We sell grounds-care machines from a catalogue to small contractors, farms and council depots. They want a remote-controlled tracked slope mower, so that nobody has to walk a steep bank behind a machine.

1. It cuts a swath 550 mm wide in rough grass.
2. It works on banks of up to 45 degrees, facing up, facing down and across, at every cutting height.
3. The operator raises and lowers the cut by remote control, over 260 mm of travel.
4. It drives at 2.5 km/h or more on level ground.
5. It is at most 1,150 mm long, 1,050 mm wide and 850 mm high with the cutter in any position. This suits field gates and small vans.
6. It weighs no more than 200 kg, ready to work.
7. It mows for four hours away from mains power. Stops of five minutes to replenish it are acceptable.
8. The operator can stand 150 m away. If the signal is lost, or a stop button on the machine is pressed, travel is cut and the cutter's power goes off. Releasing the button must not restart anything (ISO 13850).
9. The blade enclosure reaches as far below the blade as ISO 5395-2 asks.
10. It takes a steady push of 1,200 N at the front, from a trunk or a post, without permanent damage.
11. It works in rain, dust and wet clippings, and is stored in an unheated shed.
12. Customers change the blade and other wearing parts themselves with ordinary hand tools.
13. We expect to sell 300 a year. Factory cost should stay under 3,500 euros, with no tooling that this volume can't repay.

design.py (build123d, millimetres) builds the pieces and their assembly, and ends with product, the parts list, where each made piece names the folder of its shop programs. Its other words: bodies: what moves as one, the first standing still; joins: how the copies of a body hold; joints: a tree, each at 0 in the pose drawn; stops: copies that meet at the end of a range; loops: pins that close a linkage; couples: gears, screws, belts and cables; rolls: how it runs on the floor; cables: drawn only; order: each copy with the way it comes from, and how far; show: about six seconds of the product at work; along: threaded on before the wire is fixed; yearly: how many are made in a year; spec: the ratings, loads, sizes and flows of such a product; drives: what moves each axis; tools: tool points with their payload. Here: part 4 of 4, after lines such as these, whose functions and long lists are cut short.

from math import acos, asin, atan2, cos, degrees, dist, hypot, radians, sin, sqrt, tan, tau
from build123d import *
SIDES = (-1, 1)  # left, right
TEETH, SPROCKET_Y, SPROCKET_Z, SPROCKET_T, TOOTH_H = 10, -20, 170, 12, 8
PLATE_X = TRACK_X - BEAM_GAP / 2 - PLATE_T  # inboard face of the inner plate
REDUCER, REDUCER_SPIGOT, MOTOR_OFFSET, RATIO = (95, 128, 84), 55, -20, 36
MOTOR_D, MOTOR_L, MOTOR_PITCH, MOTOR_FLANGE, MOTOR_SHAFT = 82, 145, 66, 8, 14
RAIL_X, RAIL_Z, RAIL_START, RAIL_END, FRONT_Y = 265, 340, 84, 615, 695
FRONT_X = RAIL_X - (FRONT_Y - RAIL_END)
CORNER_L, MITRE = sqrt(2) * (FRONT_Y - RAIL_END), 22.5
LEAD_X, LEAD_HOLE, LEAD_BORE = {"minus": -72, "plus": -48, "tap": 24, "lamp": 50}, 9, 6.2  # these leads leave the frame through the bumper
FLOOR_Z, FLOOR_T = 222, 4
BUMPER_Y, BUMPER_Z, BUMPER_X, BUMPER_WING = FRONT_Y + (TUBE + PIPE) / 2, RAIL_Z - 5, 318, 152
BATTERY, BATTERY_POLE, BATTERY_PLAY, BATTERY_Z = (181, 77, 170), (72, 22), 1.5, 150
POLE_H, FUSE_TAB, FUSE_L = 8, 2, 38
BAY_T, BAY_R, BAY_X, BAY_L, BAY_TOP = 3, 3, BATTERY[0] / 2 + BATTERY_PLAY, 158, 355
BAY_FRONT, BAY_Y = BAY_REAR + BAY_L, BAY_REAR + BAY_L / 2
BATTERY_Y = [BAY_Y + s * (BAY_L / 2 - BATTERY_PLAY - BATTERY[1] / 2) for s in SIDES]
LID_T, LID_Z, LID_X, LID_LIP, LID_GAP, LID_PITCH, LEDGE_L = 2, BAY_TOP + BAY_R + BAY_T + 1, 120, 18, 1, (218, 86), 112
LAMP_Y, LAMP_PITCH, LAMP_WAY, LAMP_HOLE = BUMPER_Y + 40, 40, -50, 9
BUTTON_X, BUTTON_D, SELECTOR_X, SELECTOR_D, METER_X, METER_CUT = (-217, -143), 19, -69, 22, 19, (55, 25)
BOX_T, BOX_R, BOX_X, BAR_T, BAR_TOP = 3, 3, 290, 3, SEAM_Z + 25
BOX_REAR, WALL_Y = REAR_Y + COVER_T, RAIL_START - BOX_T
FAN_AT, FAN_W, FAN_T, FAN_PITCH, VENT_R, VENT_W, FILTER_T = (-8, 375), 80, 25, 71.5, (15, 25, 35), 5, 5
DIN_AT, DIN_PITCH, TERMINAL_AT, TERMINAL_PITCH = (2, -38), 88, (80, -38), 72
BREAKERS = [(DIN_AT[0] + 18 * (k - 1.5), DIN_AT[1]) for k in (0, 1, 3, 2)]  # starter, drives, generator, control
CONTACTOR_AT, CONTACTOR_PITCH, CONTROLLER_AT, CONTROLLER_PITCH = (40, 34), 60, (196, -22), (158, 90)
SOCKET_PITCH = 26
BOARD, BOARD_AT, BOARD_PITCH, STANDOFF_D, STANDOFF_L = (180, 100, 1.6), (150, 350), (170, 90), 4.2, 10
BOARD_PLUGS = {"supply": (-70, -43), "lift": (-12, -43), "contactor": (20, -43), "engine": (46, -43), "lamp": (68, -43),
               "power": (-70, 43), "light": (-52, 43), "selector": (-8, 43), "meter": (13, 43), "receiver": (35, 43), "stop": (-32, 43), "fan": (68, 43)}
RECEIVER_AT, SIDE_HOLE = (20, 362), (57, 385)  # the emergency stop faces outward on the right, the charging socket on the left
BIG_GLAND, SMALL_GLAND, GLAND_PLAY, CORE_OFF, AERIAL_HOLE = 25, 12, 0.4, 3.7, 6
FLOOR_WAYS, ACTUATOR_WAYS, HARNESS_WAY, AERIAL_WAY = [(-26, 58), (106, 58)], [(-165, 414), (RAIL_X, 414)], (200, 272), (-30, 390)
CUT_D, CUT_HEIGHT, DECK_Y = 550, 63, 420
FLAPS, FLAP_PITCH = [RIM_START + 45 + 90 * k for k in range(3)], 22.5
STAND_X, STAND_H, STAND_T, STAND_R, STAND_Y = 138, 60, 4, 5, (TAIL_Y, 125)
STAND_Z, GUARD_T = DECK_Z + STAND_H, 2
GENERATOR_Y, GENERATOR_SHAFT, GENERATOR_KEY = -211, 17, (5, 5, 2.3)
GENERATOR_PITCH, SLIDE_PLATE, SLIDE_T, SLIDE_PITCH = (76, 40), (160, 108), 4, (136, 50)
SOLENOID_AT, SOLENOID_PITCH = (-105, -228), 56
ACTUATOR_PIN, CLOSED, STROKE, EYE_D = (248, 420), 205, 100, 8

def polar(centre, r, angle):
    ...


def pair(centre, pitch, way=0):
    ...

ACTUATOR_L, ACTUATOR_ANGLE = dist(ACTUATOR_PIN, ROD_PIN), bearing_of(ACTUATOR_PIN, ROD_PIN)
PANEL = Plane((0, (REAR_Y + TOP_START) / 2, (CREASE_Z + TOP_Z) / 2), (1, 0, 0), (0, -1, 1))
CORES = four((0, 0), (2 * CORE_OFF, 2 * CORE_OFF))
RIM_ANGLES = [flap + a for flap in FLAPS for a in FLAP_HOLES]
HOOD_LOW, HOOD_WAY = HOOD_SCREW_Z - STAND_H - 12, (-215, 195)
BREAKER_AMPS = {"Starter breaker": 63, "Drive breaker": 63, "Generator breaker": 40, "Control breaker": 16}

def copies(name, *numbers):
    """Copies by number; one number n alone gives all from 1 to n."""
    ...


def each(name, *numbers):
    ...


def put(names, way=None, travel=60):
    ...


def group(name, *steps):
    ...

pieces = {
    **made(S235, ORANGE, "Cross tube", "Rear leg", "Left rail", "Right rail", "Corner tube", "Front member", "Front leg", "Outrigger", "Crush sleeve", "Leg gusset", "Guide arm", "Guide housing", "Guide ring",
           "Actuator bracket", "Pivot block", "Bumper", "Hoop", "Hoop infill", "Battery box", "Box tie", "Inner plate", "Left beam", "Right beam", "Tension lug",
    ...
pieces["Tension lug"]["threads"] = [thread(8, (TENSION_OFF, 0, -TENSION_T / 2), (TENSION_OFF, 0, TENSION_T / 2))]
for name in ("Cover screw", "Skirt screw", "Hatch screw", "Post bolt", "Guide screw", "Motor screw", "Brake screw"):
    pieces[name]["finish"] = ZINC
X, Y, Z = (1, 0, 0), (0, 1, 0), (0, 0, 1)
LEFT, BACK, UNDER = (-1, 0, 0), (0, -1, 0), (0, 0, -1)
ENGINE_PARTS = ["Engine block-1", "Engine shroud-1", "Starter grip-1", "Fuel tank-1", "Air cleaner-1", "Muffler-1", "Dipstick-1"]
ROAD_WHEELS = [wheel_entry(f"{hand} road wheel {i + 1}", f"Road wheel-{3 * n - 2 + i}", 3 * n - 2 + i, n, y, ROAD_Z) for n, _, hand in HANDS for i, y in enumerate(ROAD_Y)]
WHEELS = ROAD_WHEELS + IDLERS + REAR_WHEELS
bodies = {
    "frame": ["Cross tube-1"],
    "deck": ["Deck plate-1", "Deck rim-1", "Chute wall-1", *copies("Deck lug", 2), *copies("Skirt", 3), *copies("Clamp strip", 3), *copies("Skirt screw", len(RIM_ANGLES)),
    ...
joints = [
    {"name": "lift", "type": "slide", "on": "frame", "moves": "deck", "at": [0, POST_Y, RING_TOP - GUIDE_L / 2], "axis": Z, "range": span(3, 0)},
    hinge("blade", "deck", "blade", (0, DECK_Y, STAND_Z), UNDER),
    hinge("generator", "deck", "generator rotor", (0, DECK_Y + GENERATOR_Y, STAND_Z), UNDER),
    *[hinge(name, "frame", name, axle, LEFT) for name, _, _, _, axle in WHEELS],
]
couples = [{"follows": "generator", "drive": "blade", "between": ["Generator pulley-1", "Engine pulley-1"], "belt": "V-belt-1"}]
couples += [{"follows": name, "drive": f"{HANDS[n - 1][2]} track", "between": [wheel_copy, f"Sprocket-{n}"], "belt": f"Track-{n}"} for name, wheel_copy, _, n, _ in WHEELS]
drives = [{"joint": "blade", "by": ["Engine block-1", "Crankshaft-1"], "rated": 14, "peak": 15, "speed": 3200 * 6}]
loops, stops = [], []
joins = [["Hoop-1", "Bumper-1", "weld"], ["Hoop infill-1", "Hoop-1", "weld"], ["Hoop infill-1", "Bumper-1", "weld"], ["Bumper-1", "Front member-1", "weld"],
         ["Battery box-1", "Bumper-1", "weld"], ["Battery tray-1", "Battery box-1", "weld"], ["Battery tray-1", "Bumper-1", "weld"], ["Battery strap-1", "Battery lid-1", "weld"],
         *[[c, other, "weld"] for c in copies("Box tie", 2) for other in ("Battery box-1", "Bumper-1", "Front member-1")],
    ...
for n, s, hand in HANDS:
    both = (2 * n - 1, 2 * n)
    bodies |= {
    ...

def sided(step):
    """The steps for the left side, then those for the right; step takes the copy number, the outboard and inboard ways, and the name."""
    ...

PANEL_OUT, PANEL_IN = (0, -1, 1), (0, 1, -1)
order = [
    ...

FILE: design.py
    # Engine, generator and deck go together on a bench and are raised into the chassis.
    group("deck",
          put("Deck plate-1"), put("Deck rim-1", UNDER), put("Chute wall-1", UNDER), put(copies("Deck lug", 2), Z), put(copies("Post doubler", 2), UNDER),
          *[step for k, a in enumerate(FLAPS) for way in [(*polar((0, 0), 1, a), 0)] for step in (put(f"Skirt-{k + 1}", way), put(f"Clamp strip-{k + 1}", way))],
          *[put(f"Skirt screw-{k + 1}", (*polar((0, 0), 1, a), 0), 20) for k, a in enumerate(RIM_ANGLES)],
          group("power pack",
                put("Engine stand-1"), put(each("Clinch nut", 14, 15), X, 10), put(each("Clinch nut", 16, 17), LEFT, 10), put(each("Clinch nut", *range(18, 24)), UNDER, 10),
                put(copies("Belt guard", 2), UNDER), put([*ENGINE_PARTS, "Crankshaft-1"], Z, 100), put(copies("Engine bolt", 3), UNDER),
                group("generator", put(["Generator-1", "Generator rotor-1"]), put("Generator plate-1", UNDER), put(copies("Generator bolt", 4), UNDER)), put("@generator", Z),
                put(["Crank key-1", "Generator key-1"], X, 10), put(["Engine pulley-1", "Generator pulley-1"], UNDER, 80), put("Pulley washer-1", UNDER), put("Pulley bolt-1", UNDER),
                {"put": ["V-belt-1"], "in_place": "wound"},  # an endless belt, laid on with the generator slid forward
                put(copies("Generator washer", 4), Z, 20), put(copies("Slide screw", 4), Z, 20), put("Starter solenoid-1", Z), put(copies("Solenoid screw", 2), Z, 20)),
          put("@power pack", Z, 100), put(copies("Stand bolt", 6), UNDER, 25), put(each("Lock nut", *range(5, 11)), Z, 15),
          put("Belt hatch-1", UNDER), put(copies("Hatch screw", 6), UNDER, 15),
          put("Blade hub-1", UNDER), put("Blade-1", UNDER), put(["End washer-3", *copies("Shear screw", 2)], UNDER), put("Blade bolt-1", UNDER),
          group("hood", put("Hood-1"), put("Hood side-1", LEFT), put("Hood side-2", X), put("Harness gland-2", X, 20), put("Large gland nut-4", LEFT, 20)), put("@hood", BACK, 200),
          put(each("Hood screw", 1, 2), LEFT, 20), put(each("Hood screw", 3, 4), X, 20),
          put(copies("Post", 2), Z), put(copies("Post bolt", 2), UNDER)),
    put("@deck", UNDER, 560), put(copies("Guide screw", 8), Z, 30),  # the sleeves find their places on the posts, and are tightened with the deck raised
    *sided(lambda n, out, inward, hand: [
        group(f"{hand} lever", put(f"Lever fork-{n}"), put(f"Lever hub-{n}", inward), put(f"Lever arm-{n}", inward),
              put(f"Hanger-{n}", inward), put(f"Hanger pin-{2 * n - 1}", out), put(f"Large clip-{2 * n + 1}", BACK, 20)), put(f"@{hand} lever", Z, 320),
        put(f"Pivot pin-{n}", out), put(f"Large clip-{n}", BACK, 20),
        put(f"Hanger pin-{2 * n}", out, 25), put(f"Large clip-{2 * n + 2}", BACK, 20),
        put([f"Actuator body-{n}", f"Actuator rod-{n}"], Z, 100), put([f"Bracket pin-{n}", f"Actuator pin-{n}"], out), put(f"Spring cotter-{n}", Z, 25), put(f"Small clip-{n}", BACK, 15),
        {"put": [f"Track-{n}"], "in_place": "wound"}]),  # an endless track, levered on with the idler slid back
    # Electrics, batteries last
    put("Frame plug-1", BACK, 15), put(["Frame grommet-1", "Battery grommet-1"], BACK, 20), put(copies("Lead bush", len(LEAD_X)), Y, 30),
    put(copies("Motor gland", 2), UNDER, 15), {"put": copies("Large gland nut", 2), "path": [[0, 0, 100], [0, -220, 0]]},
    put(["Harness gland-1", *copies("Actuator gland", 2), "Aerial grommet-1"], Y, 15),
    put("Stop button-1", X, 45), put("Switch nut-2", LEFT, 40), put("Charge socket-1", LEFT, 45), put("Switch nut-3", X, 20), put(["Large gland nut-3", *copies("Small gland nut", 2)], BACK),
    put(["DIN rail-1", "Terminal block-1", "Contactor-1", "Motor controller-1"], Z, 100), put(copies("Floor screw", 10), Z, 280), *[put(f"{name}-1", Z, 280) for name in BREAKER_AMPS],
    put(["Relay board-1", "Receiver-1"], BACK), put(copies("Board screw", 4), BACK), put("Vent filter-2", LEFT), put("Fan-1", LEFT), put(each("Fan screw", 5, 6, 7, 8), X),
    put("Vent filter-1", X), put(copies("Fan screw", 4), LEFT), put(copies("Filter nut", 4), X, 20),
    {"put": ["Battery-1"], "path": [[0, 38, 0], [0, 0, 280]]}, put("Battery-2", Z, 280), put(copies("Battery fuse", 2), Z), put(copies("Fuse screw", 2), Z),
    group("lid", put("Battery lid-1"), put("Battery strap-1", UNDER), put("Battery pad-1", UNDER), put("Lamp grommet-1", Z, 15), put(["Work lamp-1", "Lamp lens-1"], Z), put(copies("Lamp bolt", 2), UNDER)),
    {"put": ["@lid"], "path": [[0, 0, 50], [0, 200, 0]]}, put(copies("Lid screw with thread lock", 4), Z, 20),
    group("cover", put("Cover-1"), put("Power button-1", PANEL_OUT), put(["Light button-1", "Light lens-1"], PANEL_OUT), put(["Selector-1", "Selector knob-1"], PANEL_OUT),
          put(["Battery meter-1", "Meter display-1"], PANEL_OUT), put([*copies("Button nut", 2), "Switch nut-1"], PANEL_IN)),
    put("@cover", Z, 230), put("Lower plate-1", BACK), put(copies("Cover screw", 6), BACK), put(each("Cover screw", 7, 8, 9), (0, 1, 1), 20), put("Transmitter-1", Z),
]


def lead(d, finish, *corners):
    """A cable along straight runs between corners, with round bends. A name among the corners is the body that the corners after it belong to."""
    body, points = "frame", []
    for corner in corners:
        if isinstance(corner, str):
            body = corner
        else:
            points.append((body, Vector(corner)))
    through = [(*points[0], points[1][1] - points[0][1])]
    for k in range(1, len(points) - 1):
        (_, a), (body, p), (_, b) = points[k - 1:k + 2]
        u, v = p - a, b - p
        back = min(BEND * d * tan(radians(u.get_angle(v)) / 2), u.length * (0.9 if k == 1 else 0.48), v.length * (0.9 if k == len(points) - 2 else 0.48))
        through += [(body, p - u.normalized() * back, u), (body, p + v.normalized() * back, v)]
    through.append((*points[-1], points[-1][1] - points[-2][1]))
    return {"d": d, "finish": finish, "through": [[body, [round(c, 1) for c in p], [round(c, 3) for c in way.normalized()]] for body, p, way in through]}


def arch(d, finish, a, b, z):
    """From one upright terminal over to another."""
    return lead(d, finish, a, (*a[:2], z), (*b[:2], z), b)


def to_board(plug, dx=0, y=40):
    """The last two corners of a lead that ends in this plug of the relay board."""
    x, z = BOARD_AT[0] + BOARD_PLUGS[plug][0] + dx, BOARD_AT[1] + BOARD_PLUGS[plug][1]
    return (x, y, z), (x, RAIL_START - STANDOFF_L - BOARD[2] - PLUG_H, z)


def behind_panel(x, depth):
    return [tuple(PANEL.from_local_coords((x, 0, -z))) for z in (depth, depth + 18)]


def harness(k):
    """Core k of the deck's harness: out through the box's gland, down into a hanging loop, and up through the hood's gland."""
    a, b = CORES[k]
    x, z, y, high = HARNESS_WAY[0] + a, HARNESS_WAY[1] + b, DECK_Y + HOOD_WAY[0] - b, STAND_Z + HOOD_WAY[1] + a
    return (x, 46 + b, z), (x, LOOP_Y + b, z), (x + LOOP_OUT, LOOP_Y + b, LOOP_Z + b), "deck", (x + LOOP_OUT, y, LOOP_Z + b), (x + LOOP_OUT, y, high), (STAND_X - 45, y, high)


def from_batteries(name, k):
    """From the battery box through the bumper, along the inside of the frame's left half as lead k of three side by side, and into the electrical box."""
    x, off = LEAD_X[name], LEAD_PITCH * (k - 1)
    mitre, (gx, gz) = off * tan(radians(MITRE)), polar((-RAIL_X, RAIL_Z), CORE_OFF, 210 - 120 * k)
    return ((x, BUMPER_Y + 28, BUMPER_Z), (x, FRONT_Y - 10, BUMPER_Z), (x - 46, FRONT_Y - max(off, 0), LEAD_Z), *[(x - 90, FRONT_Y - off, LEAD_Z)] * (off < 0),
            (mitre - FRONT_X, FRONT_Y - off, LEAD_Z), (off - RAIL_X, RAIL_END - mitre, LEAD_Z), (off - RAIL_X, 500, LEAD_Z), (off - RAIL_X, 170, gz), (gx, 120, gz), (gx, 36 + 2 * off, gz))


def to_motor(n, k, start, high, x):
    """Core k through floor gland n, to the motor or brake at x; it starts upward and crosses over at that height."""
    gx, gy = FLOOR_WAYS[n][0] + (-CORE_OFF, CORE_OFF, 0)[k], FLOOR_WAYS[n][1] + (-CORE_OFF, -CORE_OFF, CORE_OFF)[k]
    low = SPROCKET_Z - 10 + ((4, -4, -10), (-4, 4, -10))[n][k]
    end = (x, SPROCKET_Y + MOTOR_OFFSET + sqrt((MOTOR_D / 2 - (k == 2)) ** 2 - (low - SPROCKET_Z) ** 2), low)
    return start, (*start[:2], high), (gx, gy, high), (gx, gy, low), *[(x, gy + 4, low)] * (abs(x - gx) > 40), end


BEND, PLUG_H, RED, SHEATH = 5, 10, "red rubber", "black rubber"  # bends are five diameters where there is room
LOOP_Y, LOOP_Z, LOOP_OUT = 148, 150, 8
POLE_Z = BATTERY_Z + BATTERY[2] + POLE_H
(MINUS, MID_REAR), (PLUS, MID_FRONT) = [[(s * BATTERY_POLE[0], y - way * BATTERY_POLE[1], POLE_Z) for s in SIDES] for y, way in zip(BATTERY_Y, SIDES)]
BREAKER_IN, BREAKER_OUT = [[(x, y + dy, FLOOR_Z + 48) for x, y in BREAKERS] for dy in (31, -31)]
STUD = [(*p, FLOOR_Z + 72) for p in pair(CONTACTOR_AT, 22)]
NEGATIVE, POSITIVE = [[(x, y + 11 * k, FLOOR_Z + 20) for k in range(-2, 3)] for x, y in pair(TERMINAL_AT, 18)]
CONTROLLER = [(CONTROLLER_AT[0] - CONTROLLER_PITCH[0] / 2 + 22, CONTROLLER_AT[1] + 16 * k - 40, FLOOR_Z + 46) for k in range(6)]  # minus, plus, then two for each motor
SOCKETS = [(CONTROLLER[0][0] + 16, CONTROLLER_AT[1] + SOCKET_PITCH * k, FLOOR_Z + 46) for k in (-0.5, -1.5, 1.5, 0.5)]  # receiver, left brake, right brake, key
SOLENOID = [(x, DECK_Y + y, STAND_Z + 64) for x, y in pair(SOLENOID_AT, 22, 90)]
REGULATOR = [(x, DECK_Y + GENERATOR_Y + 20, STAND_Z + SLIDE_T + 152) for x in (18, -18)]  # plus, minus
ENGINE_EARTH = [(x, DECK_Y - sqrt(92 ** 2 - x ** 2), STAND_Z + 34) for x in (42, 32)]
MOTOR_X, BRAKE_X = PLATE_X - REDUCER[0] - MOTOR_L + 60, PLATE_X - REDUCER[0] - MOTOR_L - 25
ACTUATOR_LEAD = (Pos(0, *ACTUATOR_PIN) * Rot(ACTUATOR_ANGLE, 0, 0) * Pos(0, 50, 44)).position
RECEIVER_PINS = (RECEIVER_AT[0] + 12, WALL_Y - 15, RECEIVER_AT[1])
SOCKET_PINS = [(14 - BOX_X - BOX_T, SIDE_HOLE[0] + dy, SIDE_HOLE[1]) for dy in (-2.5, 2.5)]
LEAD_Z, LEAD_PITCH = RAIL_Z + 8, 6.5  # in the rails, above the crush sleeves

# Supply rails; each starts at a breaker, and all return by the terminal block's negative bar and the 100 A fuse on the minus pole; one more on the plus pole guards the leads in the frame
#   24 V drives, 63 A, 10 mm2: batteries in series > contactor > motor controller > each track motor (26 A, 58 A peak, 6 mm2).
#   28 V charging, 40 A, 6 mm2: generator (36 A) > batteries; it returns by the engine's earth lead.
#   24 V control, 16 A, 1.5 mm2: the terminal block's positive bar > charging socket, and relay board, fused at 10 A.
#   24 V drive control, from the board's 10 A fuse through K3: contactor, and the controller's key input > its logic and both brakes (0.5 A each).
#   24 V switched, fused at 5 A on the board: power button > fan, meter, the lamp through the light button, and the emergency stop > the coil of master relay K6.
#   24 V run, through K6: both actuators (3 A each), all other relay coils, and solenoid.
#   12 V starting, 63 A, 10 mm2: rear battery > solenoid > starter motor (80 A for seconds); it returns by the engine's earth lead.
#   5 V, 0.1 A: the run rail > the relay board's regulator > its processor and the receiver.
# The receiver's pulses go to the motor controller (speed, steering) and the relay board (lift, engine). The controller closes the brakes whenever both tracks stand.
# Relays K1 and K2 (30 A) reverse both actuators; K3 feeds contactor and key input, and falls off 2.5 s late, held by a capacitor on its coil; K4 lifts the earth from the ignition; K5 feeds the solenoid, at the radio's or the selector's call.
# The emergency stop or the power button drops K6, and a lost radio link drops K1 to K5: the lift is cut and the engine stops. Either way the receiver's pulses end,
# at which the controller halts both tracks over 2 s; then K3 falls off, the drives are cut, and the brakes lose their supply and close.
# K6 holds itself. Releasing the stop starts nothing (ISO 13850): only turning the selector to Stop pulls K6 in again.
# A thin lead of two to four cores is one cable that ends on its plug or unit
cables = [
    # batteries and breakers; the small breakers are looped from the drive breaker's terminal
    lead(6, RED, (*MID_REAR[:2], POLE_Z + 3), (*MID_FRONT[:2], POLE_Z + 3)),
    lead(6, RED, (MID_REAR[0] - 5, MID_REAR[1] - 5, POLE_Z - 3), *from_batteries("tap", 0), (-150, 20, 345), (*BREAKER_IN[0][:2], 345), BREAKER_IN[0]),
    lead(6, RED, (PLUS[0] + 9, PLUS[1] + FUSE_L - 6, POLE_Z + 4), (LEAD_X["plus"], PLUS[1] + 10, POLE_Z - 3), (LEAD_X["plus"], LAMP_Y + 20, POLE_Z - 3),
         *from_batteries("plus", 1), (-150, 36, 358), (*BREAKER_IN[1][:2], 358), BREAKER_IN[1]),
    arch(5, RED, BREAKER_IN[1], BREAKER_IN[2], FLOOR_Z + 80),
    arch(3, RED, (BREAKER_IN[1][0] - 2, *BREAKER_IN[1][1:]), BREAKER_IN[3], FLOOR_Z + 64),
    lead(6, SHEATH, (MINUS[0], MINUS[1] - FUSE_L, BUMPER_Z), *from_batteries("minus", 2)[1:], (-150, 49, 402), (*NEGATIVE[0][:2], 402), NEGATIVE[0]),
    lead(6, RED, BREAKER_OUT[1], (*BREAKER_OUT[1][:2], 332), (21, -10, 332), (*STUD[0][:2], 332), STUD[0]),
    arch(6, RED, STUD[1], CONTROLLER[1], 328),
    arch(6, SHEATH, NEGATIVE[1], CONTROLLER[0], 296),
    lead(3, RED, BREAKER_OUT[3], (*BREAKER_OUT[3][:2], 288), (80, -72, 284), (*POSITIVE[0][:2], 270), POSITIVE[0]),
    lead(3, RED, POSITIVE[4], (*POSITIVE[4][:2], 307), *to_board("supply", -2.5, 30)),
    lead(3, SHEATH, NEGATIVE[4], (*NEGATIVE[4][:2], 316), (97, 18, 316), *to_board("supply", 2.5, 45)),
    lead(3, RED, POSITIVE[3], (*POSITIVE[3][:2], 442), (-268, 10, 442), (-268, SOCKET_PINS[1][1], 420), (-268, *SOCKET_PINS[1][1:]), SOCKET_PINS[1]),
    lead(3, SHEATH, NEGATIVE[3], (*NEGATIVE[3][:2], 437), (-268, 8, 437), (-268, SOCKET_PINS[0][1], 416), (-268, *SOCKET_PINS[0][1:]), SOCKET_PINS[0]),
    lead(3, SHEATH, (CONTACTOR_AT[0] + 20, CONTACTOR_AT[1], FLOOR_Z + 52), (110, 30, FLOOR_Z + 48), (150, 40, FLOOR_Z + 48), *to_board("contactor", -5, 42)),
    lead(3, SHEATH, SOCKETS[3], (*SOCKETS[3][:2], 307), *to_board("contactor", 5, 30)),
    # track motors and brakes
    lead(5, RED, *to_motor(0, 0, CONTROLLER[2], 357, -MOTOR_X)),
    lead(5, SHEATH, *to_motor(0, 1, CONTROLLER[3], 348, -MOTOR_X)),
    lead(4, SHEATH, *to_motor(0, 2, SOCKETS[1], 366, -BRAKE_X)),
    lead(5, RED, *to_motor(1, 0, CONTROLLER[4], 291, MOTOR_X)),
    lead(5, SHEATH, *to_motor(1, 1, CONTROLLER[5], 286, MOTOR_X)),
    lead(4, SHEATH, *to_motor(1, 2, SOCKETS[2], 299, BRAKE_X)),
    # actuators
    lead(5, SHEATH, *to_board("lift", -5, 22)[::-1], (60, 16, ACTUATOR_WAYS[0][1]), (ACTUATOR_WAYS[0][0], 16, ACTUATOR_WAYS[0][1]), (ACTUATOR_WAYS[0][0], 130, ACTUATOR_WAYS[0][1]),
         (-177, 170, 412), (-180, 208, 436), (-182, 224, 468), "left actuator", (-220, 270, 494), (18 - RAIL_X, ACTUATOR_LEAD.Y, ACTUATOR_LEAD.Z)),
    lead(5, SHEATH, *to_board("lift", 5, 18)[::-1], (215, 8, ACTUATOR_WAYS[1][1]), (250, 30, ACTUATOR_WAYS[1][1]), (RAIL_X, 55, ACTUATOR_WAYS[1][1]), (RAIL_X, 130, ACTUATOR_WAYS[1][1]),
         (275, 180, 378), (304, 236, 420), (322, 262, 456), "right actuator", (308, 288, 486), (RAIL_X + 18, ACTUATOR_LEAD.Y, ACTUATOR_LEAD.Z)),
    # the deck's harness: generator, engine control, earth and starter; then the leads that stay on the deck
    lead(5, RED, BREAKER_OUT[2], (*BREAKER_OUT[2][:2], 318), (HARNESS_WAY[0] - 10, -72, 318), *harness(0), (REGULATOR[0][0], REGULATOR[0][1], 350), REGULATOR[0]),
    lead(5, SHEATH, *to_board("engine", y=-15)[::-1], (HARNESS_WAY[0] - 50, 5, 276), *harness(1),
         (-60, 150, 352), (SOLENOID_AT[0], 140, 330), (SOLENOID_AT[0], 140, 203), (SOLENOID_AT[0], DECK_Y + SOLENOID_AT[1] - 18, 203)),
    lead(6, SHEATH, NEGATIVE[2], (*NEGATIVE[2][:2], 338), (HARNESS_WAY[0] + 14, -45, 338), (HARNESS_WAY[0] + 10, 5, 284), *harness(2), (62, 245, 335), (66, 245, 215), (58, 300, 195), ENGINE_EARTH[0]),
    lead(6, RED, BREAKER_OUT[0], (*BREAKER_OUT[0][:2], 380), (HARNESS_WAY[0] + 4, -62, 380), (HARNESS_WAY[0] + 4, 12, 312), *harness(3), (*SOLENOID[0][:2], 364), SOLENOID[0]),
    lead(5, SHEATH, "deck", REGULATOR[1], (*REGULATOR[1][:2], 342), (50, 252, 342), (52, 252, 215), (38, 300, 195), ENGINE_EARTH[1]),
    lead(6, RED, "deck", SOLENOID[1], (*SOLENOID[1][:2], 265), (-96, 262, 252), (-96, 341, 230)),
    lead(3, SHEATH, "deck", (SOLENOID_AT[0] + 15, 203, 203), (-70, 250, 203), (-50, 300, 230), (-30, 335, 240)),  # ignition
    # the lamp's lead runs inside the frame, and lies slack in the battery box, so that the lid can be laid aside
    lead(5, SHEATH, *to_board("lamp", y=38)[::-1], (RAIL_X, 38, RAIL_Z), (RAIL_X, 120, RAIL_Z), (RAIL_X, 500, LEAD_Z), (RAIL_X, RAIL_END, LEAD_Z), (FRONT_X, FRONT_Y, LEAD_Z),
         (LEAD_X["lamp"] + 14, FRONT_Y - 8, BUMPER_Z), (LEAD_X["lamp"], FRONT_Y + 3, BUMPER_Z), (LEAD_X["lamp"], BUMPER_Y + 20, BUMPER_Z), (LEAD_X["lamp"], LAMP_Y + 4, 343),
         (LEAD_X["lamp"], BAY_FRONT - 16, 343), (LAMP_WAY, BAY_FRONT - 16, 343), (LAMP_WAY, LAMP_Y, 335), (LAMP_WAY, LAMP_Y, LID_Z + LID_T + 7)),
    # panel, stop, fan and radio; the panel's leads hang slack, so that the cover can be laid aside
    lead(4, SHEATH, *behind_panel(BUTTON_X[0], 32), (-62, -20, 416), (-52, -24, 340), (34, -20, 392), *to_board("power", y=30)),
    lead(4, SHEATH, *behind_panel(BUTTON_X[1], 32), (-66, -30, 422), (-44, -48, 335), (50, -26, 405), *to_board("light", y=26)),
    lead(4, SHEATH, *behind_panel(SELECTOR_X, 34), (-38, -36, 412), (100, -36, 420), *to_board("selector", y=22)),
    lead(3, SHEATH, *behind_panel(METER_X, 24), (110, -54, 400), *to_board("meter", y=10)),
    lead(4, SHEATH, (BOX_X + BOX_T - 36, *SIDE_HOLE), (240, *SIDE_HOLE), (228, 28, SIDE_HOLE[1]), *to_board("stop", y=34)),
    lead(3, SHEATH, (BOX_X - FILTER_T - FAN_T, FAN_AT[0] + 39, FAN_AT[1] - 10), (240, 33, 366), *to_board("fan", y=40)),
    lead(3, SHEATH, RECEIVER_PINS, (RECEIVER_PINS[0], 46, RECEIVER_PINS[2] + 6), (70, 44, 380), (150, 44, 380), *to_board("receiver", y=44)),
    lead(3, SHEATH, (RECEIVER_PINS[0] - 8, *RECEIVER_PINS[1:]), (RECEIVER_PINS[0] - 8, 46, RECEIVER_PINS[2] + 12), (60, 0, 376), (*SOCKETS[0][:2], 376), SOCKETS[0]),
    lead(1.5, SHEATH, (RECEIVER_AT[0] - 23.5, WALL_Y - 8, RECEIVER_AT[1]), (-18, 68, 368), (AERIAL_WAY[0], 64, AERIAL_WAY[1]), (AERIAL_WAY[0], 97, AERIAL_WAY[1]), (AERIAL_WAY[0], 97, 430)),  # aerial
]

product = {
    "name": "Radio-controlled tracked slope mower",
    "yearly": 300,
    "pieces": pieces,
    "bodies": bodies,
    "joins": joins,
    "joints": joints,
    "loops": loops,
    "stops": stops,
    "couples": couples,
    "drives": drives,
    # The road wheels run on the tracks, which lie on the floor from the rear wheels to the front road wheels, 600 mm to a sprocket's turn; it steers by the difference of their speeds
    "rolls": {"along": Y, "wheels": [[name, wheel_copy] for name, wheel_copy, _, _, _ in ROAD_WHEELS], "driven_by": WHEELS[0][0]},
    "tools": [{"on": "Blade-1", "at": [0, DECK_Y, CUT_HEIGHT], "payload_kg": 0}],
    "cables": cables,
    "order": order,
    "show": [{"move": {"left actuator": 70}, "seconds": 1.5}, {"move": {"left actuator": -10, "blade": 720}, "seconds": 1.5},
             {"move": {"left track": 360, "right track": 360, "blade": 3600}, "seconds": 3, "steady": True}],
    "spec": {
        "size": [1030, 920, 550], "grams": 165000, "volts": 24, "slope_degrees": 45,
        "work": [{"drive": "left actuator", "by": "motor", "out": "lift", "travel": 260, "newtons": 30, "rated": 1500}],  # 3 kg of clippings; both actuators share the load
        "loads": [{"joint": "blade", "newton_metres": 15}, {"joint": "left track", "newton_metres": 140}, {"on": "Bumper-1", "newtons": 1200, "way": BACK, "at": [0, BUMPER_Y, BUMPER_Z]},
                  {"on": "Battery box-1", "newtons": 1200, "way": BACK, "at": [0, BAY_FRONT + BAY_T, (BATTERY_Z + BAY_TOP) / 2]}],
    },
}
